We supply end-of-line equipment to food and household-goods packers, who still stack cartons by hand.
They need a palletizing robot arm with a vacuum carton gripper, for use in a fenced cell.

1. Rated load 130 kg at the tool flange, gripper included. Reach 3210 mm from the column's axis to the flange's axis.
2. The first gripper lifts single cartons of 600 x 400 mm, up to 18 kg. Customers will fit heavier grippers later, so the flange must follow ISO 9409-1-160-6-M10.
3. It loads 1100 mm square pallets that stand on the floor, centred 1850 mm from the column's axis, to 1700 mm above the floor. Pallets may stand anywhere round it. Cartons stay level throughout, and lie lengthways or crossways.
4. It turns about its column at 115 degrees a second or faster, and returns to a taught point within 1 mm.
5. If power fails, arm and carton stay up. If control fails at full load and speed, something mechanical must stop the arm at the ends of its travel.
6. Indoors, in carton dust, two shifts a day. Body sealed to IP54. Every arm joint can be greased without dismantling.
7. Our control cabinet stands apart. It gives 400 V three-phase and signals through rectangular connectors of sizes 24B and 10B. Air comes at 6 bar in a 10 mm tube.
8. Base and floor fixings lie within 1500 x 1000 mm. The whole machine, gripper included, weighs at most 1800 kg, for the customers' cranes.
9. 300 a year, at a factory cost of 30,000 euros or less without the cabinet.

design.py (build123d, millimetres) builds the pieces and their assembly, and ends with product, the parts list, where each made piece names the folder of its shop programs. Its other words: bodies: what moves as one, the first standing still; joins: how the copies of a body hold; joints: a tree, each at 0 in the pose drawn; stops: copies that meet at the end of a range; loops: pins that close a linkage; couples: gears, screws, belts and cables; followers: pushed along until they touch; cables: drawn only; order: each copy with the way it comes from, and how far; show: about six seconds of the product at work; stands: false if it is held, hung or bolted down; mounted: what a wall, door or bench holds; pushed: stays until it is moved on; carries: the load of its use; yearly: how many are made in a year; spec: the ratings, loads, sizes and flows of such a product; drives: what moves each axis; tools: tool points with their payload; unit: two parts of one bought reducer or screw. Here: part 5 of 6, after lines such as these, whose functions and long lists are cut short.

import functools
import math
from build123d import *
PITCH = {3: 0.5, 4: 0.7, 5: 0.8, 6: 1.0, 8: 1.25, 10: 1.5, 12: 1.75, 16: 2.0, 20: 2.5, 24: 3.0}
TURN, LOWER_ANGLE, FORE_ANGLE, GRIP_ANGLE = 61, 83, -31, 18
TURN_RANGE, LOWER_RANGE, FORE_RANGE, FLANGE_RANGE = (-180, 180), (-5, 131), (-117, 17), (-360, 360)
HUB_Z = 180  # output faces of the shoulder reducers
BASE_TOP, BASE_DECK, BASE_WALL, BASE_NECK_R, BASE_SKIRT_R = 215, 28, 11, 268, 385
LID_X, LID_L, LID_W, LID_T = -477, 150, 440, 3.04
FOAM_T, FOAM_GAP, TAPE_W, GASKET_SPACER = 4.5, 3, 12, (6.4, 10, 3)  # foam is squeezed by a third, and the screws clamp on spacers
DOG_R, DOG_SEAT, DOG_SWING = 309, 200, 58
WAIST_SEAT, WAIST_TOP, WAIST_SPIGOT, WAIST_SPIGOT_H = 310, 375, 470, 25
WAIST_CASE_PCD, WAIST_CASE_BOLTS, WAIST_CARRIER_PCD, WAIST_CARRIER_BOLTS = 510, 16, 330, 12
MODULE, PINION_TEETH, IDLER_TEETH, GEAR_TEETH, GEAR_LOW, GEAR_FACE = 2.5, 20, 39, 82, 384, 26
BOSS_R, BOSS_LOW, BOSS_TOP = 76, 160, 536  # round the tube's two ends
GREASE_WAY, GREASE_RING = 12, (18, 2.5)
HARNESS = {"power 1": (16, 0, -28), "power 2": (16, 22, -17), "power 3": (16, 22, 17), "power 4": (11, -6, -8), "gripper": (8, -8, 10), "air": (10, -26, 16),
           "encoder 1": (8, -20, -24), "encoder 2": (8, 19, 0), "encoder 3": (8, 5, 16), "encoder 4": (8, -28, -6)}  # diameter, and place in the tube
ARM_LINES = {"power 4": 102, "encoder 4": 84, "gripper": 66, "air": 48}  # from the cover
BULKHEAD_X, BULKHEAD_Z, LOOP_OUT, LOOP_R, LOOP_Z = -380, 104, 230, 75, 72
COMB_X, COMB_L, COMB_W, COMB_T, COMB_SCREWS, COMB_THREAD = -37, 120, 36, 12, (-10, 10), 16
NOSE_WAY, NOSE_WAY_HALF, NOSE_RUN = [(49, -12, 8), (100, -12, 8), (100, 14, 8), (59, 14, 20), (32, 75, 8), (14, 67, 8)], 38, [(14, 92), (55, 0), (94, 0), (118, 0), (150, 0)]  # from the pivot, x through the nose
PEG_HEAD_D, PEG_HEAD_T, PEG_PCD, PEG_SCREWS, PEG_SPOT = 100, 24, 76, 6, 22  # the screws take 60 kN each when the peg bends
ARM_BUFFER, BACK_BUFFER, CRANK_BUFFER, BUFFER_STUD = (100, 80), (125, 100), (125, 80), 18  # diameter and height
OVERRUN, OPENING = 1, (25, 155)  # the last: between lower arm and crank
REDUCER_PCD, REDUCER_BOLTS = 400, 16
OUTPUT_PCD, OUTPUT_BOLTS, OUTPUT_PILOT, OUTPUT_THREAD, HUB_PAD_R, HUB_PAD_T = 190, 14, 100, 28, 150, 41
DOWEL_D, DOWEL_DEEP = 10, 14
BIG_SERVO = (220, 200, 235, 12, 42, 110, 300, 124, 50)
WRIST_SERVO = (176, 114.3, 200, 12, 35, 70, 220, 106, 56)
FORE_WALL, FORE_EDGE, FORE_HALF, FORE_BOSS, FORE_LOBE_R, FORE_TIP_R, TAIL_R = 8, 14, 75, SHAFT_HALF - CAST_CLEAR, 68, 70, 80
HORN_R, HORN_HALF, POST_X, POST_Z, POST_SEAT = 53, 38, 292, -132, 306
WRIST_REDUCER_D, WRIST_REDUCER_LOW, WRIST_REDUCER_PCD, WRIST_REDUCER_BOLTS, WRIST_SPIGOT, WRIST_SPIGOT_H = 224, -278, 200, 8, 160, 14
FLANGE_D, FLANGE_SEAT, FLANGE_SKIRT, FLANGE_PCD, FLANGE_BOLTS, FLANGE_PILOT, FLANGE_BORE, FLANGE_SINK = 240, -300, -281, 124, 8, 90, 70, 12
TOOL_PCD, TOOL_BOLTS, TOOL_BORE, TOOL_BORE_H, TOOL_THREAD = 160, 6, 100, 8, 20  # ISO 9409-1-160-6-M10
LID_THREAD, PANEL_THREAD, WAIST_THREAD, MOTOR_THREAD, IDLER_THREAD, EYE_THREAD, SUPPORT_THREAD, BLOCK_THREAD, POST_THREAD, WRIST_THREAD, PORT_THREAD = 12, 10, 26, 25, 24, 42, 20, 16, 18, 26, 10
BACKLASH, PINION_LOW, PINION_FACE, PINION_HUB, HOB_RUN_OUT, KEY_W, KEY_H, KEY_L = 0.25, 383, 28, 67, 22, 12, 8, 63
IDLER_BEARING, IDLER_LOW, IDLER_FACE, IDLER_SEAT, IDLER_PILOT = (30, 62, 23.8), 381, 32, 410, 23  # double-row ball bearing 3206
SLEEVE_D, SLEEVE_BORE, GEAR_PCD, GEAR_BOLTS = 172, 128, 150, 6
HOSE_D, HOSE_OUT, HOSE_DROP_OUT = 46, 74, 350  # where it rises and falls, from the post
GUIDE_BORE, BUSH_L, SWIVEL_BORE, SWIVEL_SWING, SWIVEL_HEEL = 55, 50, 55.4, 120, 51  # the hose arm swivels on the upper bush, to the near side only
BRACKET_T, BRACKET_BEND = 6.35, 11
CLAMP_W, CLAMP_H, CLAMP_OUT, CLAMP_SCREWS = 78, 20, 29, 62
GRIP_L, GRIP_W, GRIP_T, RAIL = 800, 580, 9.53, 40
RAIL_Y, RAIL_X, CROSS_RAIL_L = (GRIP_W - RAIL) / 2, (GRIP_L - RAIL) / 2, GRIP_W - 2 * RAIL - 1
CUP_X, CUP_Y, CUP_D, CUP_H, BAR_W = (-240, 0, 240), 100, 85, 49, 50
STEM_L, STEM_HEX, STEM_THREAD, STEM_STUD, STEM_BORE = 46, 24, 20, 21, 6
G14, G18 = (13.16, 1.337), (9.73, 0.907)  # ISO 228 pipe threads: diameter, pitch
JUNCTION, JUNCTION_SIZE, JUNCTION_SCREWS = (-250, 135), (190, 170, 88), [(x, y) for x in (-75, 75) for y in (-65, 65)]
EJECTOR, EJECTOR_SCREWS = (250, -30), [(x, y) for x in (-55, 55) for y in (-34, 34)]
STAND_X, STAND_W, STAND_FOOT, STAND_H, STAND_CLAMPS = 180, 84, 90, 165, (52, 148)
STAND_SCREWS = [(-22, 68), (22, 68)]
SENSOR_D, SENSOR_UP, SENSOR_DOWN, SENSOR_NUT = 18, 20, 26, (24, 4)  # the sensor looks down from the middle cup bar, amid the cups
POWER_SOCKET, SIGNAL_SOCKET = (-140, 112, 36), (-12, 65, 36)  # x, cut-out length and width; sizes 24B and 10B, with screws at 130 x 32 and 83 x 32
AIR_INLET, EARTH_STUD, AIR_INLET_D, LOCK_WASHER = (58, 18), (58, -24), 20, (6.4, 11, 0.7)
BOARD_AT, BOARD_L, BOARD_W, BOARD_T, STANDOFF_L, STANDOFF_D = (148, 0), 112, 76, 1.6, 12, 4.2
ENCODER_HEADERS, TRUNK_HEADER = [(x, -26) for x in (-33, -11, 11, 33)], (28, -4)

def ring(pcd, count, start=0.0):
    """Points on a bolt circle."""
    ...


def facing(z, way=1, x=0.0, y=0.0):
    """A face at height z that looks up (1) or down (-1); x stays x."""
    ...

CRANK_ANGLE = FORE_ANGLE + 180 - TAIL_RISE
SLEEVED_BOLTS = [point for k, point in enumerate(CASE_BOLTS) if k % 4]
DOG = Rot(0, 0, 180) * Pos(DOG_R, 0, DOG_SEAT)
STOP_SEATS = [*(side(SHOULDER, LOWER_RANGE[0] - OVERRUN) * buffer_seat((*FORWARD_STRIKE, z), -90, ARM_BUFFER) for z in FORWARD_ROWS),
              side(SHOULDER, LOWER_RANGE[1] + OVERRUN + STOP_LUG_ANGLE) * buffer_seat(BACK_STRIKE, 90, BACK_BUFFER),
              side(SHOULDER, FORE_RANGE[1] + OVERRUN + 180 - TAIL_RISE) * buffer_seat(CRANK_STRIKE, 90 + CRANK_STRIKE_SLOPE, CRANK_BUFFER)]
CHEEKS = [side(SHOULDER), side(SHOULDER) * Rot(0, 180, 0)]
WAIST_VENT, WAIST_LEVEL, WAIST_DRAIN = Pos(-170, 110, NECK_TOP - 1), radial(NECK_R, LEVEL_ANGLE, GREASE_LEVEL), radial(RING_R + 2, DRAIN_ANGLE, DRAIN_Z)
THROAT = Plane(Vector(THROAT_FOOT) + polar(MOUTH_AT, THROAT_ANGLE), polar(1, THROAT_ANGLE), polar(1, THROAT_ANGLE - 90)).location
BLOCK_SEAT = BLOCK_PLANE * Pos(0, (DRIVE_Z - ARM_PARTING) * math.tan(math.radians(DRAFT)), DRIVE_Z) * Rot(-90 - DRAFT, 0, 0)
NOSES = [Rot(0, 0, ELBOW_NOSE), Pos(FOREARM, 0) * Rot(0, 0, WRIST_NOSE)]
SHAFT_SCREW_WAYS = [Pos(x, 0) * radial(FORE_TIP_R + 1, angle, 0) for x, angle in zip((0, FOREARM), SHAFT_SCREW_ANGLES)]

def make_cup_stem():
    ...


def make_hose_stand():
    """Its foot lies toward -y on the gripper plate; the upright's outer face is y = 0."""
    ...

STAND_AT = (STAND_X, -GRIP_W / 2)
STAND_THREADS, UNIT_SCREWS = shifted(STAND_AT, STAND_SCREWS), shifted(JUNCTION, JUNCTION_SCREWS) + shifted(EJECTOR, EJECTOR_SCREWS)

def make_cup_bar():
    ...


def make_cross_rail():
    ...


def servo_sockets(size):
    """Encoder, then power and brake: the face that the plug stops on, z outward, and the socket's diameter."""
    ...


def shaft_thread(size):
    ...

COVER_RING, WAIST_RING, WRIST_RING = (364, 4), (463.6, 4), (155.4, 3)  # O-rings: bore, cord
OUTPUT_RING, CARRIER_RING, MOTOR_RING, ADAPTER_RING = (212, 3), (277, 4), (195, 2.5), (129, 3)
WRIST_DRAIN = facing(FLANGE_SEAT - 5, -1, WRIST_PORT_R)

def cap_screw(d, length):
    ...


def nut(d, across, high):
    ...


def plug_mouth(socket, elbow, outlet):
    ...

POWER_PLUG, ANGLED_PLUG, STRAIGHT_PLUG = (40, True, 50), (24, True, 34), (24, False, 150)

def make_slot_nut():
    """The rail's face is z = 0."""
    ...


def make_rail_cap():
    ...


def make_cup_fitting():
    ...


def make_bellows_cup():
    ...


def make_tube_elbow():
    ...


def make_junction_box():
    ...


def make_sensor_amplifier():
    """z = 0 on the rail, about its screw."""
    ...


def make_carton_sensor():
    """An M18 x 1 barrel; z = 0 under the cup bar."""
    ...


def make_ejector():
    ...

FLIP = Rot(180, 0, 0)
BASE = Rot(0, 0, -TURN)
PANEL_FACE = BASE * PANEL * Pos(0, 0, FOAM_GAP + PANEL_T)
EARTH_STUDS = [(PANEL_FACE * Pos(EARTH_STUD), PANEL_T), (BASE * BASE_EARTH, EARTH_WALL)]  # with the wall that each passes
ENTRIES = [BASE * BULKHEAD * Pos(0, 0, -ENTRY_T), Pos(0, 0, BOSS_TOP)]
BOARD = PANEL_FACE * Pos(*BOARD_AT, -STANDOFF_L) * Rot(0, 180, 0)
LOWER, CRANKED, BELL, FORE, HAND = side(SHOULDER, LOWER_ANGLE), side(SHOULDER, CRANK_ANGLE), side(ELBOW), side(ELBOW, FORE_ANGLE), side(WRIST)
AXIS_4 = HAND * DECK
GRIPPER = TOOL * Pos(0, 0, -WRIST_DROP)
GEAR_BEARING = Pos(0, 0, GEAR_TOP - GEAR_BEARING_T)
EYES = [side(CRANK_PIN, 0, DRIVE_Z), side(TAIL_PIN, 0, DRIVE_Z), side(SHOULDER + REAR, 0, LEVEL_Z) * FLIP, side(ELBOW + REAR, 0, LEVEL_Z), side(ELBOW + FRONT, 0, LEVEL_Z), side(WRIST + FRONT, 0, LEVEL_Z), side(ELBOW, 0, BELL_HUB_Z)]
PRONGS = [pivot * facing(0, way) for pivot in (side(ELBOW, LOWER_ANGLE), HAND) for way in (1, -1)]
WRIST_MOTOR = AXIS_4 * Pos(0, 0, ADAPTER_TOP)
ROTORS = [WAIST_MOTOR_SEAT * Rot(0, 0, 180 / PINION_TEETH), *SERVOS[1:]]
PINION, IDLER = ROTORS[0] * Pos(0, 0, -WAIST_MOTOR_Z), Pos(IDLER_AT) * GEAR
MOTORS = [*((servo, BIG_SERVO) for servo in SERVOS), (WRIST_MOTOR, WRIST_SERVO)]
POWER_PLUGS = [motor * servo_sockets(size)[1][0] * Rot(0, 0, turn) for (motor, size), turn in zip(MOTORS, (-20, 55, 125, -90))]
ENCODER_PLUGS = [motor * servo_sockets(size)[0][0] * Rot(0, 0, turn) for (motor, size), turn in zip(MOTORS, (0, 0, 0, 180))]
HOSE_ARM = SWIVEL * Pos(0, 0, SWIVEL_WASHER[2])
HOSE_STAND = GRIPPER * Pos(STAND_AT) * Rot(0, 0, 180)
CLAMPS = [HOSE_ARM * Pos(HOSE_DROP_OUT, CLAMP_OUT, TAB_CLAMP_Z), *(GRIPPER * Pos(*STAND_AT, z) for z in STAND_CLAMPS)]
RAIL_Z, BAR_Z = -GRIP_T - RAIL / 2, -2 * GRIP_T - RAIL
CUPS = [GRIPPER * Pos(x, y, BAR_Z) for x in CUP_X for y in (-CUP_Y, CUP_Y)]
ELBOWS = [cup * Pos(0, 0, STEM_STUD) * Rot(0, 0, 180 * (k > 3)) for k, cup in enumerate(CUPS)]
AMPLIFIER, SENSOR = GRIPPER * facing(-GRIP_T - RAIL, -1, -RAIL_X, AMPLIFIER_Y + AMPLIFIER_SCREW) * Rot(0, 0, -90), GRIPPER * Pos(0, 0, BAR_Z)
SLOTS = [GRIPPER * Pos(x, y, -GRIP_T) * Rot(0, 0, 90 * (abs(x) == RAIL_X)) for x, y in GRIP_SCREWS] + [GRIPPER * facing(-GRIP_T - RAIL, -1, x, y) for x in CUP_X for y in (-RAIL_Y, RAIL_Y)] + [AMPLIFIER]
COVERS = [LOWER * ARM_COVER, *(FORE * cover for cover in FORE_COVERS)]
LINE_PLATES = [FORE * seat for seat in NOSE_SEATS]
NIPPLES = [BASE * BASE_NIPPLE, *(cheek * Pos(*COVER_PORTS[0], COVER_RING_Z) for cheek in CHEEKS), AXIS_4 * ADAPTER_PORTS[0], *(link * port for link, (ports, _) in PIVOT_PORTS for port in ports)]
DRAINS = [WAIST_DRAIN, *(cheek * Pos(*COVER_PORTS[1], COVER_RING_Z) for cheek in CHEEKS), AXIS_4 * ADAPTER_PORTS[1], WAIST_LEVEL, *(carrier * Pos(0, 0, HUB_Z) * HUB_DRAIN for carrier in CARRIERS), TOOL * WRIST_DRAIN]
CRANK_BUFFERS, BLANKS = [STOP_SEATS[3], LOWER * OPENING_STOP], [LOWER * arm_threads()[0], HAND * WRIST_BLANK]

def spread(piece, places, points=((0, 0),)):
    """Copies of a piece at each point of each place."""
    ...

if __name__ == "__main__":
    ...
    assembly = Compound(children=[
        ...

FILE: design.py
        *spread(make_cross_rail(), [GRIPPER * Pos(x, 0, RAIL_Z) * Rot(0, 0, 90) for x in (-RAIL_X, RAIL_X)]),  # Cross rail
        *spread(make_rail_cap(), [GRIPPER * Pos(way * GRIP_L / 2, y, RAIL_Z) * Rot(0, way * 90, 0) for y in (-RAIL_Y, RAIL_Y) for way in (-1, 1)]),  # Rail cap
        *spread(make_slot_nut(), SLOTS),  # Slot nut
        *spread(cap_screw(8, 20), [slot * Pos(0, 0, GRIP_T) for slot in SLOTS]),  # Rail screw
        *spread(make_cup_bar(), [GRIPPER * Pos(x, 0, BAR_Z) for x in CUP_X]),  # Cup bar
        *spread(make_cup_stem(), CUPS),  # Cup stem
        *spread(nut(STEM_THREAD, 30, 10), [cup * Pos(0, 0, GRIP_T) for cup in CUPS]),  # Stem nut
        *spread(make_tube_elbow(), ELBOWS),  # Tube elbow
        *spread(make_cup_fitting(), [cup * Pos(0, 0, -STEM_L) for cup in CUPS]),  # Cup fitting
        *spread(make_bellows_cup(), [cup * Pos(0, 0, -STEM_L) for cup in CUPS]),  # Bellows cup
        HOSE_STAND * make_hose_stand(),  # Hose stand-1
        *spread(cap_screw(8, 16), [GRIPPER * Pos(*STAND_AT, BRACKET_T)], STAND_SCREWS),  # Stand screw
        GRIPPER * Pos(JUNCTION) * make_junction_box(),  # Junction box-1
        GRIPPER * Pos(EJECTOR) * make_ejector(),  # Ejector-1
        AMPLIFIER * make_sensor_amplifier(),  # Sensor amplifier-1
        SENSOR * make_carton_sensor(),  # Carton sensor-1
        *spread(nut(SENSOR_D, *SENSOR_NUT), [SENSOR * FLIP, SENSOR * Pos(0, 0, GRIP_T)]),  # Sensor nut
        *spread(cap_screw(6, 20), [GRIPPER * facing(-GRIP_T, -1, x, y) for x, y in UNIT_SCREWS]),  # Unit screw
    ])


# ---------------------------------------------------------------- the product

def xyz(place, *point):
    return [round(v, 2) for v in (place * Pos(*point)).position]


def way_of(place, x=0, y=0, z=1):
    return [round(v, 4) for v in (place * Pos(x, y, z)).position - place.position]


def n(name, *numbers):
    return [f"{name}-{k}" for k in numbers or (1,)]


def span(name, last, first=1):
    return n(name, *range(first, last + 1))


def made(name, material, finish, **more):
    return {name: {"folder": name.lower().replace(" ", "_"), "material": material, "finish": finish, **more}}


def unit(bought, finish, material="steel", **grams):
    """The parts of one bought unit, with their grams; _ in a name is a space."""
    return {name.replace("_", " "): {"bought": bought, "material": material, "finish": finish, "grams": g} for name, g in grams.items()}


def thread(place, d, depth, pitch=None, male=False, points=((0, 0),)):
    return [{"male": male, "d": d, "pitch": pitch or PITCH[d], "from": xyz(place, x, y, 0), "to": xyz(place, x, y, -depth)} for x, y in points]


ORANGE, IRON, ALLOY, SHAFT_STEEL, MILD = "#dd5f2e paint", "ductile iron", "aluminium A356", "alloy steel 42CrMo4", "mild steel S235"
BIG_MOTOR = "AC servo motor 400 V 7.5 kW, 48 N m, 119 N m peak, 1500 rpm rated, 3500 rpm at most, 220 flange, 24 V brake of 90 N m, absolute encoder, PTC thermal protector, shaft seal"
WRIST_MOTOR_NAME = "AC servo motor 400 V 3 kW, 14.3 N m, 43 N m peak, 2000 rpm rated, 4000 rpm at most, 176 flange, 24 V brake, absolute encoder, PTC thermal protector, shaft seal"
PAYLOAD, WAIST_RATIO, SHOULDER_RATIO, WRIST_RATIO = 130, 29, 185, 57
# Socket screws are class 12.9, and go in with thread locker; those into the grease rooms, with thread sealant.
SCREWS = {"Foot bolt": "M20x50", "Panel screw": "M6x16", "Socket screw": "M4x10", "Earth screw": "M6x20", "Board screw": "M3x8", "Entry screw": "M5x20", "Waist carrier bolt": "M16x50", "Waist case bolt": "M12x60", "Gear screw": "M8x45",
          "Servo bolt": "M12x40", "Pinion screw": "M16x70", "Input screw": "M16x70", "Wrist input screw": "M12x120", "Output bolt": "M16x110", "Fork screw": "M16x40", "Eye screw": "M12x90", "Shaft end screw": "M12x35", "Adapter screw": "M8x50",
          "Wrist servo bolt": "M12x35", "Wrist case bolt": "M10x90", "Flange screw": "M10x40", "Post screw": "M8x25", "Guide screw": "M8x120", "Clamp screw": "M6x45", "Tool screw": "M10x25", "Rail screw": "M8x20",
          "Stand screw": "M8x16", "Unit screw": "M6x20", "Blanking screw": "M10x10", "Peg screw": "M12x45", "Block screw": "M8x20", "Line screw": "M5x20"}

pieces = {
    **made("Floor plate", MILD, ORANGE), **made("Base", IRON, ORANGE), **made("Box lid", MILD, ORANGE), **made("Connector panel", MILD, ORANGE), **made("Panel gasket", "foam", "black rubber"),
    **made("Lid gasket", "foam", "black rubber"), **made("Stop dog", "structural steel S355", ORANGE), **made("Stop pin", SHAFT_STEEL, "blackened steel"), **made("Harness comb", "acetal (POM)", "black plastic"),
    **made("Battery board", "FR4", "green plastic"), **made("Cable tube", "steel C45", "steel"), **made("Centre gear", "case-hardening steel 16MnCr5", "steel"), **made("Pinion", "case-hardening steel 16MnCr5", "steel"),
    **made("Idler", "case-hardening steel 16MnCr5", "steel"), **made("Idler shaft", SHAFT_STEEL, "steel"), **made("Bearing retainer", MILD, "blackened steel"), **made("Turret", IRON, ORANGE), **made("Stop peg", "structural steel S355", ORANGE),
    **made("Shoulder cover", ALLOY, ORANGE), **made("Lower arm", IRON, ORANGE), **made("Support shaft", SHAFT_STEEL, "blackened steel"), **made("Crank", IRON, ORANGE), **made("Drive link", IRON, ORANGE),
    **made("Levelling link", IRON, ORANGE), **made("Bell crank", IRON, ORANGE), **made("Rod", IRON, ORANGE), **made("Forearm", IRON, ORANGE),
    **made("Window cover", "steel DC01", ORANGE), **made("Wrist body", ALLOY, ORANGE), **made("Motor adapter", "aluminium 6061-T6", "black paint"), **made("Tool flange", "steel C45", "blackened steel"),
    **made("Fork pin", SHAFT_STEEL, "blackened steel"), **made("Eye pin", SHAFT_STEEL, "blackened steel"), **made("Elbow shaft", SHAFT_STEEL, "steel"), **made("Wrist shaft", SHAFT_STEEL, "steel"),
    **made("Shaft end cap", SHAFT_STEEL, "blackened steel"), **made("Cone spacer", "steel C45", "steel"), **made("Seal sleeve", "steel C45", "steel"), **made("Long sleeve", "steel C45", "steel"), **made("Shaft collar", "steel C45", "steel"),
    **made("Elbow cap", "steel C45", ORANGE), **made("Seal cap", "steel C45", ORANGE), **made("Wrist cap", "steel C45", ORANGE), **made("Fork washer", SHAFT_STEEL, ORANGE), **made("Tail bush", "steel C45", "steel"),
    **made("Post foot", MILD, ORANGE), **made("Post tube", MILD, ORANGE), **made("Post head", MILD, ORANGE), **made("Hose guide", "aluminium 6061-T6", ORANGE), **made("Hose arm", "structural steel S355", ORANGE), **made("Hose stand", MILD, "black paint"),
    **made("Gripper plate", "aluminium 5052-H32", "aluminium"), **made("Cup bar", "aluminium 5052-H32", "aluminium"), **made("Long rail", "aluminium 6063-T6", "aluminium"), **made("Cross rail", "aluminium 6063-T6", "aluminium"),
    **made("Cup stem", "aluminium 6061-T6", "aluminium"),
    **{name: {"bought": f"ISO4762 {size}", "finish": "blackened steel"} for name, size in SCREWS.items()},
    "Support screw": {"bought": "ISO10642 M10x30"}, "Cap screw": {"bought": "ISO10642 M8x25", "finish": ORANGE}, "Window screw": {"bought": "ISO7380 M6x10"}, "Comb screw": {"bought": "ISO7380 M6x16"},
    "Lid screw": {"bought": "ISO7380 M6x16", "finish": "blackened steel"}, "Idler screw": {"bought": "ISO10642 M10x70"}, "Shaft screw": {"bought": "ISO4026 M12x45", "finish": "blackened steel"},
    "Earth nut": {"bought": "ISO4032 M6"}, "Stem nut": {"bought": "ISO4035 M20x1.5"}, "Air inlet nut": {"bought": "ISO4035 M20x1.5"}, "Standoff": {"bought": f"STANDOFF M3x{STANDOFF_L}"},
    "Foot dowel": {"bought": "ISO2338 16x50"}, "Dowel": {"bought": f"ISO2338 {DOWEL_D}x24"},
    **unit("diamond locating pin, hardened, head 9.88 x 11, press shank 10.02 x 14", "steel", Diamond_pin=13), **unit("diamond locating pin, hardened, head 15.88 x 24, press shank 16.02 x 25", "steel", Foot_diamond_pin=59),
    **{name: {"bought": f"ORING {size[0]}x{size[1]}"} for name, size in (("Waist O-ring", WAIST_RING), ("Carrier O-ring", CARRIER_RING), ("Motor O-ring", MOTOR_RING), ("Cover O-ring", COVER_RING),
                                                                          ("Output O-ring", OUTPUT_RING), ("Wrist O-ring", WRIST_RING), ("Adapter O-ring", ADAPTER_RING), ("Inlet O-ring", GREASE_RING))},
    **unit(f"hollow cycloidal reducer, 4400 N m, {WAIST_RATIO} to 1", ORANGE, Waist_reducer_case=48000),
    **unit(f"hollow cycloidal reducer, 4400 N m, {WAIST_RATIO} to 1", "steel", Waist_reducer_carrier=58000, Waist_reducer_input=7000, Waist_main_bearing=5000),
    **unit(f"cycloidal reducer, 7000 N m, {SHOULDER_RATIO} to 1, with input gear", "steel", Shoulder_reducer_case=24000, Shoulder_reducer_carrier=52000, Shoulder_reducer_input=1500, Shoulder_main_bearing=2250),
    **unit(f"cycloidal reducer, 780 N m, {WRIST_RATIO} to 1, with input gear", ORANGE, Wrist_reducer_case=6000),
    **unit(f"cycloidal reducer, 780 N m, {WRIST_RATIO} to 1, with input gear", "steel", Wrist_reducer_carrier=6000, Wrist_reducer_input=900, Wrist_main_bearing=500),
    **unit(BIG_MOTOR, "black paint", "aluminium", Servo_housing=9000), **unit(BIG_MOTOR, "copper", Servo_stator=12500), **unit(BIG_MOTOR, "steel", Servo_rotor=9000, Servo_brake=4000), **unit(BIG_MOTOR, "dark grey plastic", "plastic", Servo_encoder=400),
    **unit(WRIST_MOTOR_NAME, "black paint", "aluminium", Wrist_servo_housing=4000), **unit(WRIST_MOTOR_NAME, "copper", Wrist_servo_stator=5500), **unit(WRIST_MOTOR_NAME, "steel", Wrist_servo_rotor=3800, Wrist_servo_brake=1800),
    **unit(WRIST_MOTOR_NAME, "dark grey plastic", "plastic", Wrist_servo_encoder=300),
    **unit(f"parallel key DIN 6885 A {KEY_W} x {KEY_H} x {KEY_L}", "steel", Servo_key=45), **unit("parallel key DIN 6885 A 10 x 8 x 45", "steel", Wrist_servo_key=27),
    **unit("keyed circular elbow plug M40, 4 + 2 poles, 600 V 70 A", "black paint", "aluminium", Power_plug=350), **unit("keyed circular elbow plug M24, 8 poles, shielded", "black paint", "aluminium", Angled_encoder_plug=110),
    **unit("keyed circular plug M24, 8 poles, shielded, with bend guard", "black plastic", "plastic", Straight_encoder_plug=140),
    **unit("heavy-duty socket size 24B, 16 poles 600 V 70 A, 8 brake poles and earth", "grey paint", "aluminium", Power_socket=420), **unit("heavy-duty socket size 10B, 42 poles", "grey paint", "aluminium", Signal_socket=240),
    **unit("toothed lock washer DIN 6798 A 6.4", "zinc steel", Earth_washer=0.3), **unit("push-in bulkhead union M20 x 1.5, 10 mm tube, 10 bar", "nickel", "brass", Air_inlet=70),
    **unit("thin ball bearing 61820-2RS, 100 x 125 x 13", "ground steel", "bearing steel 100Cr6", Gear_bearing_outer=190, Gear_bearing_inner=120),
    **unit("sealed spherical roller bearing 55 x 100 x 31, with grease groove and holes in its outer ring, 127 kN static", "ground steel", "bearing steel 100Cr6", Support_bearing_outer=660, Support_bearing_inner=340),
    **unit("double-row angular contact ball bearing 3206-2RS, 30 x 62 x 23.8", "ground steel", "bearing steel 100Cr6", Idler_bearing_outer=200, Idler_bearing_inner=90),
    "Circlip": {"bought": "bore circlip DIN 472 62 x 2, groove 65 x 2.15", "material": "spring steel", "finish": "blackened steel", "grams": 12, "flexible": True},
    **unit("ball bearing 6012-2RS, 60 x 95 x 18", "ground steel", "bearing steel 100Cr6", Pinion_bearing_outer=280, Pinion_bearing_inner=150),
    **unit("taper roller bearing 32008, 40 x 68 x 19", "ground steel", "bearing steel 100Cr6", Eye_cup=89, Eye_cone=181),
    **unit("taper roller bearing 30209, 45 x 85 x 20.75", "ground steel", "bearing steel 100Cr6", Pivot_cup=160, Pivot_cone=320),
    **unit("rotary shaft seal 50 x 68 x 7, NBR", "black rubber", "rubber", Small_seal=22), **unit("rotary shaft seal 50 x 68 x 7, FKM", "black rubber", "rubber", Wrist_input_seal=22),
    **unit("rotary shaft seal 60 x 85 x 8, FKM", "black rubber", "rubber", Large_seal=45), **unit("rotary shaft seal 95 x 120 x 12, FKM", "black rubber", "rubber", Tube_seal=90),
    **unit("eye bolt DIN 580 M24, 1800 kg", "zinc steel", Lifting_eye=870), **unit("grease nipple M10x1, DIN 71412 A", "zinc steel", Grease_nipple=6), **unit("taper screw plug DIN 906 M10x1, hexagon socket 5", "zinc steel", Drain_plug=3.9),
    **unit("socket screw M12x60, class 12.9, with captive hardened washer", ORANGE, Cover_bolt=70), **unit("round spacer 6.4 x 10 x 3", "zinc steel", Gasket_spacer=1.1),
    **unit("hardened spacer sleeve 13 x 20 x 12", "blackened steel", Case_sleeve=17), **unit("round spacer 8.4 x 16 x 10", ORANGE, Guide_spacer=11), **unit("plastic thrust washer 56 x 72 x 1.5", "black plastic", "PA6", Swivel_washer=3),
    **unit("breather valve M10x1, 0.2 bar", "zinc steel", Breather=22), **unit("grease relief valve M10x1, 0.3 bar", ORANGE, Relief_valve=6),
    **unit("amplifier for a photoelectric sensor head, 24 V 1 W, IP67", "grey plastic", "PBT", Sensor_amplifier=90), **unit("thin nut M18x1, 24 across", "nickel", "brass", Sensor_nut=8),
    **unit("diffuse photoelectric sensor head M18x1, 20 to 300 mm, IP67", "nickel", "brass", Carton_sensor=45),
    **unit("split cable entry plate IP54, 112 x 44, with four clamping grommets", "black plastic", "PA6", Line_plate=60),
    **unit("self-adhesive edge guard, angle 20 x 16 x 4, cut to length", "black rubber", "polyurethane", Edge_guard=90),
    **unit("split cable entry plate IP54, 116 x 100, with ten clamping grommets", "black plastic", "PA6", Entry_plate=140), **unit("flanged plastic bush 50 x 55 x 50", "black plastic", "PA6", Guide_bush=26),
    **unit(f"self-adhesive EPDM foam tape {TAPE_W} x {FOAM_T}", "black rubber", "foam", Skirt_tape=4, Box_tape=7),
    **unit("polyurethane spring sleeve 45 x 65, cut to 51.5 and slit, 92 Shore A", ORANGE, "polyurethane", Dog_buffer=105),
    **unit("polyurethane stop buffer 100 x 80, M12 stud, 1.6 kJ, 100 kN", ORANGE, "polyurethane on steel", Arm_buffer=950), **unit("polyurethane stop buffer 125 x 100, M12 stud, 3.1 kJ, 156 kN", ORANGE, "polyurethane on steel", Back_buffer=1750),
    **unit("polyurethane stop buffer 125 x 80, M12 stud, 2.5 kJ, 156 kN", ORANGE, "polyurethane on steel", Crank_buffer=1480),
    **unit("polyurethane block buffer 100 x 150 x 80 with steel foot and face, 2.4 kJ, 190 kN", ORANGE, "polyurethane on steel", Block_buffer=3550),
    **unit("conduit holder for 46 mm conduit, with latch", "black plastic", "PA6", Hose_clamp=55), **unit("T-slot nut, slot 8, M8", "zinc steel", Slot_nut=11), **unit("end cap for 40 x 40 profile", "black plastic", "PA6", Rail_cap=7),
    **unit("bellows suction cup 85 mm, 1.5 folds, G1/4 male, 190 N", "nickel", "brass", Cup_fitting=25), **unit("bellows suction cup 85 mm, 1.5 folds, G1/4 male, 190 N", "black rubber", "rubber", Bellows_cup=27),
    **unit("push-in elbow G1/8, 6 mm tube, swivelling", "#6fa8d0 plastic", "PBT and brass", Tube_elbow=14),
    **unit("junction box IP65, 190 x 170 x 88, with conduit gland and terminal strip", "light grey plastic", "PC", Junction_box=750),
    **unit("compact vacuum ejector 24 V 4 W, 6 bar, 380 l/min, with suction valve that opens without current, blow-off valve, check valve and vacuum switch", "#3c4250 paint", "aluminium", Ejector=1400),
}

for name, threads in {
    "Waist reducer carrier": thread(facing(BASE_TOP, -1), 16, 30, points=ring(WAIST_CARRIER_PCD, WAIST_CARRIER_BOLTS, 15)),
    "Waist reducer input": thread(facing(GEAR_LOW), 8, 20, points=ring(GEAR_PCD, GEAR_BOLTS)),
    "Wrist reducer carrier": thread(facing(FLANGE_SEAT, -1), 10, 20, points=ring(FLANGE_PCD, FLANGE_BOLTS, 180 / FLANGE_BOLTS)) + thread(WRIST_DRAIN, 10, PORT_THREAD, 1),
    **{name: thread(facing(-size[5], -1), shaft_thread(size), 36) for name, size in (("Servo rotor", BIG_SERVO), ("Wrist servo rotor", WRIST_SERVO))},
    **{name: [t for at, d in servo_sockets(size) for t in thread(at * Pos(0, 0, 14), d, 14, 1.5, True)] for name, size in (("Servo housing", BIG_SERVO), ("Wrist servo housing", WRIST_SERVO))},
    **{name: thread(FLIP, size[0], 14, 1.5) for name, size in (("Power plug", POWER_PLUG), ("Angled encoder plug", ANGLED_PLUG), ("Straight encoder plug", STRAIGHT_PLUG))},
    "Lifting eye": thread(Location(), 24, 36, male=True), "Grease nipple": thread(Location(), 10, 5.5, 1, True), "Drain plug": thread(Location(), 10, 8, 1, True), "Cover bolt": thread(Pos(0, 0, -22), 12, 36, male=True),
    "Breather": thread(Location(), 10, 8, 1, True), "Relief valve": thread(Location(), 10, 6, 1, True), **{name: thread(Location(), 12, BUFFER_STUD, male=True) for name in ("Arm buffer", "Back buffer", "Crank buffer")},
    "Carton sensor": thread(Pos(0, 0, SENSOR_UP), SENSOR_D, SENSOR_UP + SENSOR_DOWN, 1, True), "Sensor nut": thread(FLIP, SENSOR_D, SENSOR_NUT[1], 1),
    "Air inlet": thread(Location(), AIR_INLET_D, 26, 1.5, True), "Slot nut": thread(Pos(0, 0, -1), 8, 9.8), "Cup fitting": thread(FLIP, G14[0], 9.5, G14[1], True), "Tube elbow": thread(Location(), G18[0], 6, G18[1], True),
    "Junction box": thread(FLIP, 6, 13, points=JUNCTION_SCREWS), "Ejector": thread(FLIP, 6, 14, points=EJECTOR_SCREWS),
}.items():
    pieces[name]["threads"] = threads


def eye_outside(k):
    return n("Eye cup", 2 * k - 1, 2 * k) + n("Small seal", 2 * k - 1, 2 * k)


def eye_nipples(*eyes):
    return n("Grease nipple", *(4 + k for k in eyes))


EYE_LANDS = n("Seal sleeve") + n("Tail bush") + span("Seal sleeve", 5, 2) + n("Long sleeve")


def eye_inside(k):
    holder = n("Fork washer", k) + n("Fork pin", k) + n("Fork screw", k) if k < 3 else n("Eye pin", k - 2) + n("Eye screw", k - 2) if k < 7 else n("Shaft end cap") + n("Shaft end screw")
    return n("Eye cone", 2 * k - 1, 2 * k) + n("Cone spacer", k) + [EYE_LANDS[k - 1]] + holder


def servo(k, parts=("housing", "stator", "brake", "encoder")):
    return [f"Servo {part}-{k}" if k < 4 else f"Wrist servo {part}-1" for part in parts]


def window(k):
    return n("Window cover", k) + span("Window screw", 4 * k, 4 * k - 3) + n("Harness comb", k) + n("Comb screw", 2 * k - 1, 2 * k)


def reducer_case(k):
    return n("Shoulder reducer case", k) + n("Shoulder main bearing", 2 * k - 1, 2 * k)


GRIPPER_PARTS = (n("Gripper plate") + span("Tool screw", 6) + span("Long rail", 2) + span("Cross rail", 2) + span("Rail cap", 4) + span("Slot nut", 17) + span("Rail screw", 17) + span("Cup bar", 3) + span("Cup stem", 6) + span("Stem nut", 6)
                 + span("Tube elbow", 6) + span("Cup fitting", 6) + span("Bellows cup", 6) + n("Hose stand") + span("Stand screw", 2) + n("Hose clamp", 2, 3) + span("Clamp screw", 6, 3) + n("Junction box") + n("Ejector") + span("Unit screw", 8)
                 + n("Sensor amplifier") + n("Carton sensor") + span("Sensor nut", 2))
TURRET_BUFFERS = span("Arm buffer", 2) + n("Back buffer") + n("Crank buffer")
bodies = {
    "base": n("Floor plate") + n("Base"),
    "stop dog": n("Stop dog"),
    "turret": (n("Turret") + n("Waist reducer case") + span("Waist main bearing", 2) + n("Waist O-ring") + span("Waist case bolt", WAIST_CASE_BOLTS) + n("Diamond pin", 2, 7, 8) + n("Tube seal") + n("Stop peg") + span("Peg screw", PEG_SCREWS) + span("Lifting eye", 2) + TURRET_BUFFERS
               + n("Entry plate", 2) + span("Entry screw", 8, 5) + n("Motor O-ring") + n("Drain plug", 1, 2, 3, 5) + n("Breather") + n("Idler shaft") + n("Idler screw") + n("Idler bearing inner") + n("Pinion bearing outer") + span("Case sleeve", 2 * len(SLEEVED_BOLTS))
               + n("Grease nipple", 2, 3) + servo(1) + servo(2) + servo(3) + span("Servo bolt", 12) + span("Power plug", 3) + n("Angled encoder plug") + span("Straight encoder plug", 2) + reducer_case(1) + reducer_case(2)
               + span("Cover O-ring", 2) + span("Shoulder cover", 2) + span("Cover bolt", 2 * REDUCER_BOLTS) + n("Large seal", 5, 6) + eye_inside(3)),
    "centre gear": n("Centre gear") + n("Waist reducer input") + span("Gear screw", GEAR_BOLTS) + n("Gear bearing outer") + n("Bearing retainer"),
    "idler": n("Idler") + n("Idler bearing outer") + n("Circlip"),
    "rotor 1": n("Servo rotor") + n("Servo key") + n("Pinion") + n("Pinion bearing inner") + n("Pinion screw"),
    "rotor 2": n("Servo rotor", 2) + n("Servo key", 2) + n("Shoulder reducer input") + n("Input screw"),
    "rotor 3": n("Servo rotor", 3) + n("Servo key", 3) + n("Shoulder reducer input", 2) + n("Input screw", 2),
    "lower arm": (n("Lower arm") + n("Shoulder reducer carrier") + span("Output bolt", OUTPUT_BOLTS) + n("Diamond pin", 3) + n("Block buffer") + span("Block screw", 4) + n("Support shaft") + span("Support screw", 6) + n("Support bearing inner") + window(1) + n("Output O-ring")
                  + n("Large seal", 1, 2) + n("Pivot cup", 1, 2) + n("Elbow cap") + n("Seal cap") + span("Cap screw", 8) + n("Small seal", 15) + n("Grease nipple", 12, 13) + n("Relief valve") + n("Drain plug", 6) + n("Crank buffer", 2) + n("Edge guard") + n("Blanking screw")),
    "crank": n("Crank") + n("Shoulder reducer carrier", 2) + span("Output bolt", 2 * OUTPUT_BOLTS, OUTPUT_BOLTS + 1) + n("Diamond pin", 4) + n("Output O-ring", 2) + n("Support bearing outer") + eye_inside(1) + n("Drain plug", 7) + n("Grease nipple", 16),
    "drive link": n("Drive link") + eye_outside(1) + eye_outside(2) + eye_nipples(1, 2),
    "forearm": n("Forearm") + window(2) + window(3) + n("Elbow shaft") + n("Wrist shaft") + span("Shaft screw", 2) + span("Shaft collar", 4) + span("Pivot cone", 4) + eye_inside(2) + eye_inside(7) + span("Line plate", 2) + span("Line screw", 4),
    "levelling link": n("Levelling link") + eye_outside(3) + eye_outside(4) + eye_nipples(3, 4),
    "bell crank": n("Bell crank") + eye_outside(7) + eye_nipples(7) + eye_inside(4) + eye_inside(5),
    "rod": n("Rod") + eye_outside(5) + eye_outside(6) + eye_nipples(5, 6),
    "wrist": (n("Wrist body") + n("Large seal", 3, 4) + n("Pivot cup", 3, 4) + span("Wrist cap", 2) + span("Cap screw", 16, 9) + eye_inside(6) + n("Motor adapter") + span("Adapter screw", 4) + n("Wrist input seal") + servo(4) + span("Wrist servo bolt", 4)
              + n("Power plug", 4) + n("Angled encoder plug", 2) + n("Wrist reducer case") + span("Wrist main bearing", 2) + n("Wrist O-ring") + span("Wrist case bolt", WRIST_REDUCER_BOLTS) + n("Post foot") + n("Post tube") + n("Post head")
              + span("Post screw", 4) + span("Hose guide", 3) + span("Guide bush", 2) + span("Guide screw", 2) + span("Guide spacer", 2) + span("Swivel washer", 2) + n("Adapter O-ring") + n("Drain plug", 4) + n("Blanking screw", 2)
              + n("Grease nipple", 4, 14, 15) + n("Relief valve", 2, 3)),
    "hose arm": n("Hose arm") + n("Hose clamp") + span("Clamp screw", 2),
    "rotor 4": n("Wrist servo rotor") + n("Wrist servo key") + n("Wrist reducer input") + n("Wrist input screw"),
    "flange": n("Tool flange") + n("Wrist reducer carrier") + span("Flange screw", FLANGE_BOLTS) + n("Dowel") + n("Diamond pin", 5, 6) + n("Drain plug", 8) + GRIPPER_PARTS,
}

EYE_HOUSINGS = ["Drive link-1", "Drive link-1", "Levelling link-1", "Levelling link-1", "Rod-1", "Rod-1", "Bell crank-1"]
PRONG_HOUSINGS = ["Lower arm-1", "Lower arm-1", "Wrist body-1", "Wrist body-1"]
pressed = [
    *((part, housing) for k, housing in enumerate(EYE_HOUSINGS, 1) for part in eye_outside(k)),
    *zip(span("Pivot cup", 4), PRONG_HOUSINGS), *zip(span("Pivot cone", 4), n("Elbow shaft", 1, 1) + n("Wrist shaft", 1, 1)),
    *zip(span("Large seal", 6), PRONG_HOUSINGS + span("Shoulder cover", 2)),
    ("Small seal-15", "Seal cap-1"), ("Wrist input seal-1", "Motor adapter-1"), ("Tube seal-1", "Turret-1"), ("Cable tube-1", "Base-1"),
    ("Gear bearing outer-1", "Centre gear-1"), ("Idler bearing outer-1", "Idler-1"), ("Pinion bearing inner-1", "Pinion-1"), ("Support bearing outer-1", "Crank-1"),
    *zip(span("Diamond pin", 8), ["Base-1", "Turret-1", "Lower arm-1", "Crank-1", *n("Tool flange", 1, 1), *n("Turret", 1, 1)]), ("Dowel-1", "Tool flange-1"),
    *((part, "Base-1") for part in span("Stop pin", 3)), *zip(span("Guide bush", 2), n("Hose guide", 1, 3)),
    *((part, "Floor plate-1") for part in n("Foot dowel") + n("Foot diamond pin")), *((part, "Connector panel-1") for part in span("Standoff", 4)),
    *((part, "Forearm-1") for part in ["Elbow shaft-1", "Wrist shaft-1", "Tail bush-1"]),
    *zip(span("Servo key", 3) + n("Wrist servo key"), span("Servo rotor", 3) + n("Wrist servo rotor")),
    *zip(span("Rail cap", 4), n("Long rail", 1, 1, 2, 2)),
]
stuck = [(tape_, "Base-1") for tape_ in span("Skirt tape", 3) + n("Box tape")] + [("Edge guard-1", "Lower arm-1")]
# MAG fillet welds, made in a jig before paint
welded = [("Post foot-1", "Post tube-1"), ("Post head-1", "Post tube-1")]

UP, DOWN, NEAR, FAR = [0, 0, 1], [0, 0, -1], [0, -1, 0], [0, 1, 0]


def hinge(name, on, moves, place, limits=None, drawn=0, **more):
    return {"name": name, "type": "hinge", "on": on, "moves": moves, "at": xyz(place, 0, 0, 0), "axis": way_of(place), **({"range": [end - drawn for end in limits]} if limits else {}), **more}


# The controller keeps lower arm and crank 25 to 155 degrees apart, so no parallelogram goes flat, and the crank meets a buffer at 24 and at 156.
# A shoulder axis thus reaches its ends only with the other turned the same way; each is listed with its whole range
joints = [
    hinge("axis 1", "base", "turret", Pos(0, 0, WAIST_SEAT), TURN_RANGE, TURN),
    hinge("axis 2", "turret", "lower arm", LOWER * Pos(0, 0, HUB_Z), LOWER_RANGE, LOWER_ANGLE, after={"axis 3": LOWER_RANGE[1] + OPENING[0] - CRANK_ANGLE}),
    hinge("axis 3", "turret", "crank", CRANKED * Pos(0, 0, -HUB_Z), FORE_RANGE, FORE_ANGLE, after={"axis 2": FORE_RANGE[0] + CRANK_ANGLE - FORE_ANGLE - OPENING[0] - LOWER_ANGLE}),
    hinge("elbow", "lower arm", "forearm", FORE), hinge("crank pin", "crank", "drive link", EYES[0]), hinge("turret lug", "turret", "levelling link", EYES[2]),
    hinge("bell crank pivot", "forearm", "bell crank", EYES[6]), hinge("rod pin", "bell crank", "rod", EYES[4]), hinge("wrist pivot", "forearm", "wrist", HAND),
    hinge("axis 4", "wrist", "flange", AXIS_4 * Pos(0, 0, WRIST_REDUCER_LOW), FLANGE_RANGE, GRIP_ANGLE),
    hinge("centre gear", "turret", "centre gear", GEAR_BEARING), hinge("idler", "turret", "idler", IDLER * Pos(0, 0, IDLER_SEAT)),
    *(hinge(f"motor {k}", "turret" if k < 4 else "wrist", f"rotor {k}", motor) for k, (motor, _) in enumerate(MOTORS, 1)),
    # The conduit draws the hose arm round after the gripper.
    hinge("hose arm", "wrist", "hose arm", HOSE_ARM * Pos(HOSE_OUT, 0), (-SWIVEL_SWING, 0), holds_by="load"),
    # Near each end of axis 1 the turret's peg pushes the dog over, until the dog meets its buffer.
    hinge("stop dog", "base", "stop dog", BASE * DOG, (-DOG_SWING, DOG_SWING), DOG_SWING),
]


def put(copies, way=None, travel=150, **more):
    return {"put": copies, **({"from": way, "travel": travel} if way else {}), **more}


def group(name, *steps):
    return {"group": name, "steps": list(steps)}


def fit_nipples(*numbers):
    return [put(n("Grease nipple", k), way_of(NIPPLES[k - 1]), 20) for k in numbers]


def fit_eye(k):
    """Spacer, bearings and seals into an eye from both sides, then the sleeve that its lug bears on, and its nipple."""
    ways = [way_of(EYES[k - 1], 0, 0, way) for way in (1, -1)]
    return [put(n("Eye cup", 2 * k) + n("Eye cone", 2 * k), ways[1], 60), put(n("Cone spacer", k), ways[0], 60), put(n("Eye cup", 2 * k - 1) + n("Eye cone", 2 * k - 1), ways[0], 60),
            *(put(n("Small seal", 2 * k - 1 + i), ways[i], 40) for i in (0, 1)), *([put([EYE_LANDS[k - 1]], ways[0], 40)] if k not in (2, 7) else []), *fit_nipples(4 + k)]


def pin_eye(k):
    pin, screw = eye_inside(k)[-2:]
    near = n("Tail bush") * (k == 2) + n("Fork washer", k) * (k < 3)
    return [put([pin], way_of(EYES[k - 1], 0, 0, -1), 125), *(put([part], way_of(EYES[k - 1]), 60) for part in near), put([screw], way_of(EYES[k - 1], 0, 0, 1 if k < 3 else -1), 100)]


def fit_prong(k, cap):
    way = way_of(PRONGS[k - 1])
    return [put(n("Shaft collar", k), way, 130), put(n("Pivot cup", k) + n("Pivot cone", k), way, 110), put([cap], way, 90), put(span("Cap screw", 4 * k, 4 * k - 3), way, 40)]


def motor_with_key(k):
    return [put(servo(k) + servo(k, ["rotor"])), put(servo(k, ["key"]), way_of([*ROTORS, WRIST_MOTOR][k - 1], 1, 0, 0), 20)]


def fit_plugs(k, encoder):
    return [put(n("Power plug", k), way_of(POWER_PLUGS[k - 1]), 30), put([encoder], way_of(ENCODER_PLUGS[k - 1]), 30)]


def fit_window(k):
    out, in_ = way_of(COVERS[k - 1]), way_of(COVERS[k - 1], 0, 0, -1)
    return [group(f"window {k}", put(n("Window cover", k)), put(n("Harness comb", k), in_, 20), put(n("Comb screw", 2 * k - 1, 2 * k), out, 30)), put([f"@window {k}"], out, 150), put(span("Window screw", 4 * k, 4 * k - 3), out, 20)]


def fit_line_plate(k):
    way = way_of(LINE_PLATES[k - 1])
    return [put(n("Line plate", k), way, 20), put(n("Line screw", 2 * k - 1, 2 * k), way, 30)]


def fit_shoulder(k):
    way, in_ = way_of(CHEEKS[k - 1]), way_of(CHEEKS[k - 1], 0, 0, -1)
    bolts, sleeves = span("Cover bolt", REDUCER_BOLTS * k, REDUCER_BOLTS * (k - 1) + 1), len(SLEEVED_BOLTS)
    return [group(f"reducer {k + 1}", put(reducer_case(k) + n("Shoulder reducer carrier", k)), put(n("Output O-ring", k), in_, 20)), put(n("Diamond pin", 6 + k), way, 80),
            put([f"@reducer {k + 1}"], way, 200), put(span("Output bolt", OUTPUT_BOLTS * k, OUTPUT_BOLTS * (k - 1) + 1), way, 200), put(n("Cover O-ring", k), way, 60),
            put(span("Case sleeve", sleeves * k, sleeves * (k - 1) + 1), way, 40), put(bolts[:sleeves], way, 90),
            group(f"cover {k}", put(n("Shoulder cover", k)), put(n("Large seal", 4 + k), way, 40), put(n("Grease nipple", k + 1) + n("Drain plug", k + 1), way, 20)), put([f"@cover {k}"], way, 80),
            put(bolts[sleeves:], way, 90), group(f"motor {k + 1}", *motor_with_key(k + 1), put(n("Shoulder reducer input", k), in_, 120), put(n("Input screw", k), in_, 90)),
            put([f"@motor {k + 1}"], way, 200), put(span("Servo bolt", 4 * k + 4, 4 * k + 1), way, 340), *fit_plugs(k + 1, f"Straight encoder plug-{k}")]


def fit_earth(k):
    out, in_ = (way_of(EARTH_STUDS[k - 1][0], 0, 0, way) for way in (1, -1))
    return [put(n("Earth screw", k), out, 30), put(n("Earth washer", k), in_, 30), put(n("Earth nut", k), in_, 30)]


OUT, IN = way_of(PANEL_FACE), way_of(PANEL_FACE, 0, 0, -1)
BEHIND = way_of(LOWER, 0, 1, 0)
order = [
    put(n("Floor plate")), put(n("Foot dowel") + n("Foot diamond pin"), UP, 60),
    group("waist drive", put(n("Waist reducer case") + n("Waist reducer carrier") + n("Waist reducer input") + span("Waist main bearing", 2)), put(n("Waist O-ring"), UP, 120), put(n("Carrier O-ring") + n("Inlet O-ring"), DOWN, 20), put(n("Centre gear"), UP, 30),
          put(n("Gear bearing outer") + n("Gear bearing inner"), UP, 50), put(n("Bearing retainer"), UP, 20), put(span("Gear screw", GEAR_BOLTS), UP, 90)),
    group("base", put(n("Base")), put(n("Cable tube"), UP, 90), put(n("Diamond pin"), UP, 30), put(span("Dog buffer", 2), UP, 30), put(n("Stop dog"), UP, 60), put(span("Stop pin", 3), UP, 110),
          *fit_nipples(1), *fit_earth(2), put(span("Skirt tape", 3) + n("Box tape"), DOWN, 20)),
    group("idler", put(n("Idler")), put(n("Idler bearing outer") + n("Idler bearing inner"), DOWN, 40), put(n("Circlip"), DOWN, 20), put(n("Idler shaft"), DOWN, 60)),
    group("pedestal", put(n("Turret")), put(n("Tube seal"), DOWN, 240), put(n("Diamond pin", 2), DOWN, 30), put(["@idler"], DOWN, 140), put(n("Idler screw"), DOWN, 160),
          put(["@waist drive"], DOWN, 200), put(span("Waist case bolt", WAIST_CASE_BOLTS), DOWN, 130),
          put(["@base"], DOWN, 360), put(span("Waist carrier bolt", WAIST_CARRIER_BOLTS), DOWN, 240), put(n("Entry plate"), path=[xyz(BASE, LID_X - BULKHEAD_X, 0, 0), xyz(BASE, 0, -LOOP_R, 0), [0, 0, 150]]), put(span("Entry screw", 4), way_of(BASE, -1, 0, 0), 200),
          put(n("Entry plate", 2), UP, 20), put(span("Entry screw", 8, 5), UP, 30), put(n("Drain plug"), way_of(WAIST_DRAIN), 20), put(n("Drain plug", 5), way_of(WAIST_LEVEL), 20)),
    put(["@pedestal"], UP, 60), put(span("Foot bolt", 8, 3), UP, 70), put(span("Foot bolt", 2), path=[[0, 0, 70], [400, 0, 0]]), put(span("Lifting eye", 2), UP, 50), put(n("Breather"), UP, 20),
    put(n("Stop peg"), path=[[0, 0, -PEG_HEAD_T - 3], [200, 0, 0]]), put(span("Peg screw", PEG_SCREWS), UP, 90), *(put([copy], way_of(seat), 30) for copy, seat in zip(TURRET_BUFFERS, STOP_SEATS)),
    group("pinion", put(n("Pinion")), put(n("Pinion bearing outer") + n("Pinion bearing inner"), DOWN, 80)),
    group("motor 1", *motor_with_key(1), put(["@pinion"], DOWN, 120), put(n("Pinion screw"), DOWN, 100)), put(n("Motor O-ring"), UP, 20), put(["@motor 1"], UP, 190), put(span("Servo bolt", 4), UP, 340),
    *fit_plugs(1, "Angled encoder plug-1"),
    group("levelling link", put(n("Levelling link")), *fit_eye(3), *fit_eye(4)), put(["@levelling link"], NEAR, 100), *pin_eye(3),
    group("crank", put(n("Crank")), put(n("Support bearing outer") + n("Support bearing inner"), NEAR, 50), put(n("Diamond pin", 4), FAR, 30), put(n("Drain plug", 7), way_of(DRAINS[6]), 20), *fit_nipples(16)),
    group("shoulder", put(n("Lower arm")), put(n("Diamond pin", 3), NEAR, 30), put(n("Large seal"), NEAR, 60), put(n("Large seal", 2), FAR, 60), *fit_nipples(12, 13),
          put(n("Block buffer"), way_of(LOWER * BLOCK_SEAT), 30), put(span("Block screw", 4), way_of(LOWER * BLOCK_SEAT), 100), put(n("Edge guard"), way_of(LOWER * THROAT), 60),
          put(n("Crank buffer", 2), way_of(CRANK_BUFFERS[1]), 30), put(n("Drain plug", 6), way_of(DRAINS[5]), 20), put(n("Blanking screw"), way_of(BLANKS[0]), 20),
          put(n("Support shaft"), FAR, 20), put(span("Support screw", 6), FAR, 50), put(["@crank"], FAR, 160)),
    put(["@shoulder"], UP, 600), *fit_shoulder(1), *fit_shoulder(2),
    # The arm lines are drawn through the forearm on the bench, and gripped at both noses.
    group("forearm", put(n("Forearm")), *fit_line_plate(1), *fit_line_plate(2)), put(["@forearm"], UP, 300), put(n("Elbow shaft"), FAR, 260), put(n("Shaft screw"), way_of(FORE * SHAFT_SCREW_WAYS[0]), 60),
    group("seal cap", put(n("Seal cap")), put(n("Small seal", 15), NEAR, 30)), *fit_prong(1, "Elbow cap-1"), *fit_prong(2, "@seal cap"), put(n("Relief valve"), NEAR, 20), put(n("Long sleeve"), FAR, 90),
    group("bell crank", put(n("Bell crank")), *fit_eye(7)), put(["@bell crank"], FAR, 130, turn={"at": xyz(BELL, 0, 0, 0), "axis": FAR, "angle": 25}), *pin_eye(7), *pin_eye(4),
    group("drive link", put(n("Drive link")), *fit_eye(1), *fit_eye(2)), put(["@drive link"], BEHIND, 200), *pin_eye(1), *pin_eye(2),
    group("motor 4", *motor_with_key(4), put(n("Wrist reducer input"), DOWN, 80), put(n("Wrist input screw"), DOWN, 140)),
    group("reducer 4", put(n("Wrist reducer case") + n("Wrist reducer carrier") + span("Wrist main bearing", 2)), put(n("Wrist O-ring"), UP, 140), put(n("Drain plug", 8), DOWN, 20)),
    group("adapter", put(n("Motor adapter")), put(n("Adapter O-ring"), DOWN, 20), put(n("Wrist input seal"), UP, 60), *fit_nipples(4), put(n("Drain plug", 4), way_of(DRAINS[3]), 20)),
    group("flange", put(n("Tool flange")), put(n("Diamond pin", 6), UP, 30), put(n("Dowel") + n("Diamond pin", 5), DOWN, 30)),
    group("wrist", put(n("Wrist body")), put(n("Large seal", 3), NEAR, 60), put(n("Large seal", 4), FAR, 60), *fit_nipples(14, 15), put(n("Blanking screw", 2), UP, 20), put(["@adapter"], UP, 30), put(span("Adapter screw", 4), DOWN, 90),
          put(["@reducer 4"], DOWN, 140), put(span("Wrist case bolt", WRIST_REDUCER_BOLTS), DOWN, 120),
          put(["@motor 4"], UP, 210), put(span("Wrist servo bolt", 4), UP, 250), *fit_plugs(4, "Angled encoder plug-2"), put(["@flange"], DOWN, 40), put(span("Flange screw", FLANGE_BOLTS), DOWN, 70)),
    put(["@wrist"], way_of(FORE, 1, 0, 0), 200), put(n("Wrist shaft"), NEAR, 260), put(n("Shaft screw", 2), way_of(FORE * SHAFT_SCREW_WAYS[1]), 60),
    *fit_prong(3, "Wrist cap-1"), *fit_prong(4, "Wrist cap-2"), put(n("Relief valve", 2), NEAR, 20), put(n("Relief valve", 3), FAR, 20),
    # The rest of the harness is drawn in here, and snapped into the combs outside the windows.
    *fit_window(1), *fit_window(2), *fit_window(3),
    group("rod", put(n("Rod")), *fit_eye(5), *fit_eye(6)), put(["@rod"], FAR, 80), *pin_eye(5), *pin_eye(6),
    group("post", put(n("Post foot")), put(n("Post tube"), UP, 20), put(n("Post head"), UP, 20)), put(["@post"], UP, 20), put(span("Post screw", 4), UP, 40), put(n("Hose guide"), UP, 20), put(n("Hose guide", 2), UP, 20),
    put(span("Guide spacer", 2) + n("Swivel washer"), UP, 20), put(n("Hose arm"), UP, 20), put(n("Swivel washer", 2), UP, 20),
    put(n("Hose guide", 3), UP, 20), put(span("Guide screw", 2), UP, 130), put(n("Guide bush"), DOWN, 60), put(n("Guide bush", 2), UP, 60),
    put(n("Hose clamp"), way_of(CLAMPS[0], 0, -1, 0), 30), put(span("Clamp screw", 2), way_of(CLAMPS[0], 0, -1, 0), 70),
    *(group(f"long rail {k}", put(n("Long rail", k)), *(put(n("Slot nut", i), way_of(GRIPPER, 1, 0, 0), 780) for i in (k, k + 2, k + 4, k + 10, k + 12, k + 14)),
            *(put(n("Rail cap", 2 * k - 1 + i), way_of(GRIPPER, 2 * i - 1, 0, 0), 20) for i in (0, 1))) for k in (1, 2)),
    *(group(f"cross rail {k}", put(n("Cross rail", k)), *(put(n("Slot nut", i), way_of(GRIPPER, 0, 1, 0), 450) for i in nuts)) for k, nuts in ((1, (7, 17, 8)), (2, (9, 10)))),
    *(group(f"cup bar {k}", put(n("Cup bar", k)), put(n("Cup stem", 2 * k - 1, 2 * k), DOWN, 30), put(n("Stem nut", 2 * k - 1, 2 * k), UP, 20), put(n("Tube elbow", 2 * k - 1, 2 * k), UP, 20),
            *(put(n("Cup fitting", i) + n("Bellows cup", i), DOWN, 20) for i in (2 * k - 1, 2 * k)),
            *([put(n("Carton sensor"), DOWN, 30), put(n("Sensor nut"), DOWN, 30), put(n("Sensor nut", 2), UP, 20)] if k == 2 else [])) for k in (1, 2, 3)),
    group("gripper", put(n("Gripper plate")), put(n("Junction box") + n("Ejector"), UP, 20), put(span("Unit screw", 8), DOWN, 30), *(put([f"@{kind} rail {k}"], DOWN, 20) for kind in ("long", "cross") for k in (1, 2)), put(span("Rail screw", 10), UP, 30),
          put(n("Hose stand"), UP, 20), put(span("Stand screw", 2), UP, 30), put(n("Hose clamp", 2, 3), way_of(GRIPPER, 0, -1, 0), 30), put(span("Clamp screw", 6, 3), way_of(GRIPPER, 0, -1, 0), 70),
          *(put([f"@cup bar {k}"], DOWN, 50) for k in (1, 2, 3)), put(n("Sensor amplifier"), DOWN, 20), put(span("Rail screw", 17, 11), DOWN, 40)),
    put(["@gripper"], DOWN, 30), put(span("Tool screw", TOOL_BOLTS), DOWN, 40),
    group("panel", put(n("Connector panel")), put(span("Standoff", 4), OUT, 20), put(n("Power socket") + n("Signal socket"), OUT, 40), put(span("Socket screw", 8), OUT, 40), put(n("Air inlet"), OUT, 40), put(n("Air inlet nut"), IN, 40),
          *fit_earth(1), put(n("Battery board"), IN, 20), put(span("Board screw", 4), IN, 20)),
    put(n("Panel gasket"), OUT, 20), put(span("Gasket spacer", 8), OUT, 20), put(["@panel"], OUT, 50), put(span("Panel screw", 8), OUT, 30),
    put(n("Lid gasket"), UP, 20), put(span("Gasket spacer", 16, 9), UP, 20), put(n("Box lid"), UP, 20), put(span("Lid screw", 8), UP, 20),
]


def lead(d, finish, radius, *corners):
    """A cable along corners (body, point, bend), each rounded by its own bend or by the radius. A corner on no body lies in a free bow."""
    points = [Vector(point) for _, point, _ in corners]
    ways = [(b - a).normalized() for a, b in zip(points, points[1:])]
    through = [[corners[0][0], points[0], ways[0]]]
    for (body, _, bend_), point, before, after in zip(corners[1:], points[1:], ways, ways[1:]):
        back = (bend_ or radius) * math.tan(math.radians(before.get_angle(after) / 2))
        through += [[body, point - before * back, before], [body, point + after * back, after]] if back > 2 else [[body, point, before]]
    through.append([corners[-1][0], points[-1], ways[-1]])
    through = [stop for stop in through if stop[0]]
    kept = [stop for stop, ahead in zip(through, through[1:]) if (ahead[1] - stop[1]).length > 2] + through[-1:]
    return {"d": d, "finish": finish, "through": [[body, [round(v, 1) for v in point], [round(v, 3) for v in way]] for body, point, way in kept]}


def on(body, place, *points, bend_=None):
    return [(body, xyz(place, *point), bend_) for point in points]


def line(name, finish, start, *corners, high=620):
    """A harness line from the panel through the first entry plate, the loop, the tube and the second plate, bent no tighter than three diameters."""
    d, x, y = HARNESS[name]
    radius, low = 3 * d + 4, LOOP_Z + x
    return lead(d, finish, radius, *on("base", start, (0, 0, 0), (0, 0, 44)), *on("base", ENTRIES[0], (x, y, -44), (x, y, 30)), *on("base", BASE, (-250, 2 * LOOP_R - y, BULKHEAD_Z + x), (0, 2 * LOOP_R - y, low), bend_=200),
                *on("base", BASE, (LOOP_OUT - y, 2 * LOOP_R - y, low), (LOOP_OUT - y, y, low), bend_=LOOP_R - y), *on("base", BASE, (x, y, low), (x, y, BOSS_LOW + 20), bend_=BOSS_LOW - low),
                *on("turret", WORLD, (x, y, BOSS_TOP - 40), (x, y, BOSS_TOP), (x, y, high)), *corners)


def into(body, place, size, straight):
    return on(body, place * plug_mouth(*size), (0, 0, straight), (0, 0, 0))


def up_the_arm(name):
    """From the turret through the hub's slot, the lower arm and its mouth, and the forearm from nose to nose. Waves let each comb out of its window; the one behind the mouth holds the 150 mm that the elbow draws."""
    z = ARM_LINES[name] - FORE_HALF
    combs = [on(body, cover, *((COMB_X + x, 0, -ARM_LINES[name]) for x in (-50, 50))) for body, cover in zip(("lower arm", "forearm", "forearm"), COVERS)]
    elbow, wrist = ([*on("forearm", FORE * nose, *((*point, z) for point in NOSE_RUN[:-1])), *on(None, FORE * nose, (*NOSE_RUN[-1], z))] for nose in NOSES)
    return [*on("turret", WORLD, (115, -z - 18, 632)), *on("lower arm", LOWER, (0, 0, z + 18), (290, -75, z + 18), (380, -160, z), (470, -25, z)), *combs[0],
            *on("lower arm", LOWER, (700, 75, z - 16), (790, -240, z - 12), (882, 85, z - 8), (942, -46, z - 4), (1010, -38, z)), *elbow[::-1],
            *on("forearm", FORE, (215, 200, z)), *combs[1], *on("forearm", FORE, (530, 20, z), (620, 165, z), (710, 10, z)), *combs[2], *on("forearm", FORE, (965, 118, z), (1060, -25, z), (1165, 88, z)), *wrist]


def conduit(x=0.0):
    """From its mouth beside the wrist motor, over the post, to the junction box."""
    z, rise, fall = POST_Z + x, POST_X + HOSE_OUT, POST_X + HOSE_DROP_OUT
    return [*on("wrist", HAND, (686, 150, z), (650, 310, z), (rise, 560, z), (rise, 992, z), (fall, 992, z), (fall, 560, z)),
            *on("flange", GRIPPER, (STAND_X + 330, 10, 580 + x), (STAND_X + x, STAND_AT[1] - CLAMP_OUT, 300), (STAND_X + x, STAND_AT[1] - CLAMP_OUT, -100 - x), (-170, STAND_AT[1] - CLAMP_OUT, -100 - x), (-545 - x, STAND_AT[1] - CLAMP_OUT - x, 40), (-545 - x, JUNCTION[1] + 20 + x, 40))]


WORLD, HOSE_BEND = Location(), (HOSE_DROP_OUT - HOSE_OUT) / 2
POWER_PINS = [PANEL_FACE * facing(-22, -1, POWER_SOCKET[0] + x) for x in (-36, -12, 12, 36)]
BOARD_PLUGS = [BOARD * Pos(x, y, BOARD_T + 8) for x, y in ENCODER_HEADERS]
POWER, SIGNAL, AIR = "#e8823c plastic", "black rubber", "#2a3a9a plastic"
BOX = GRIPPER * Pos(JUNCTION)
BLOCK = GRIPPER * Pos(EJECTOR)
TO_CHEEK = {-1: ([(170, -175, 590), (312, -215, 560)], [(160, -215, 556), (280, -250, 556)]), 1: ([(200, 17, 600), (312, 120, 560)], [(200, -10, 570), (280, 120, 556)])}  # round the buffers' ribs

# Supply rails, all from the controller's cabinet, which is left out with its fuses:
#   400 V three-phase from four servo drives, through the power socket: axes 1 to 3 take 27 A rated and 66 A peak on 4 x 6 mm2, axis 4 takes 9 A and 27 A on 4 x 1.5 mm2.
#   24 V 1.2 A for each brake from the drives' brake outputs, on a pair in the same cable and plug.
#   5 V 0.6 A for the four encoders, with one serial pair each, which also reports the winding's thermistor: signal socket, battery board, black leads. The board's 3.6 V cell keeps their turn counts.
#   24 V 0.3 A from the cabinet's I/O for the ejector's two valves, its vacuum switch and the carton sensor's amplifier: signal socket, black gripper lead, conduit, junction box.
#   Earth: power socket to the panel's stud and on to the base's, and in each motor cable. Air at 6 bar: inlet, blue tube, conduit, junction box, ejector, six cup tubes.
# The two-channel stop circuit in the cabinet takes torque from the drives and 24 V from the brakes; the check valve holds the vacuum only as long as the carton's leakage allows, so the ejector draws on, even without current, while there is air. The linkage is open, so the robot works in a fenced cell.
cables = [
    line("power 1", POWER, POWER_PINS[0], *on("turret", WORLD, (34, -170, 618), (25, -385, 655)), *into("turret", POWER_PLUGS[0], POWER_PLUG, 60), high=612),
    line("encoder 1", SIGNAL, BOARD_PLUGS[0], *on("turret", WORLD, (22, -130, 592), (12, -335, 625), (-150, -345, 690)), *into("turret", ENCODER_PLUGS[0], ANGLED_PLUG, 40), high=590),
    *(line(f"power {k + 1}", POWER if y > 0 else SIGNAL, POWER_PINS[k], *on("turret", WORLD, *TO_CHEEK[y][0], (312, y * 450, 560), (402, y * 600, 620)), *into("turret", POWER_PLUGS[k], POWER_PLUG, 76), high=616) for k, y in ((1, -1), (2, 1))),
    *(line(f"encoder {k + 1}", SIGNAL, BOARD_PLUGS[k], *on("turret", WORLD, *TO_CHEEK[y][1], (280, y * 420, 556)), *into("turret", ENCODER_PLUGS[k], STRAIGHT_PLUG, 100), high=586) for k, y in ((1, -1), (2, 1))),
    # Between the wrist's line plate and its end each arm line stands in a loose bow, which the wrist's swing draws on.
    line("power 4", POWER, POWER_PINS[3], *up_the_arm("power 4"), *on("wrist", HAND, (165, 55, 90), (195, 45, 260), (200, -95, 250)), *into("wrist", POWER_PLUGS[3], POWER_PLUG, 78)),
    line("encoder 4", SIGNAL, BOARD_PLUGS[3], *up_the_arm("encoder 4"), *on("wrist", HAND, (190, 50, 20), (172, 66, 190), (130, 190, 230)), *into("wrist", ENCODER_PLUGS[3], ANGLED_PLUG, 70)),
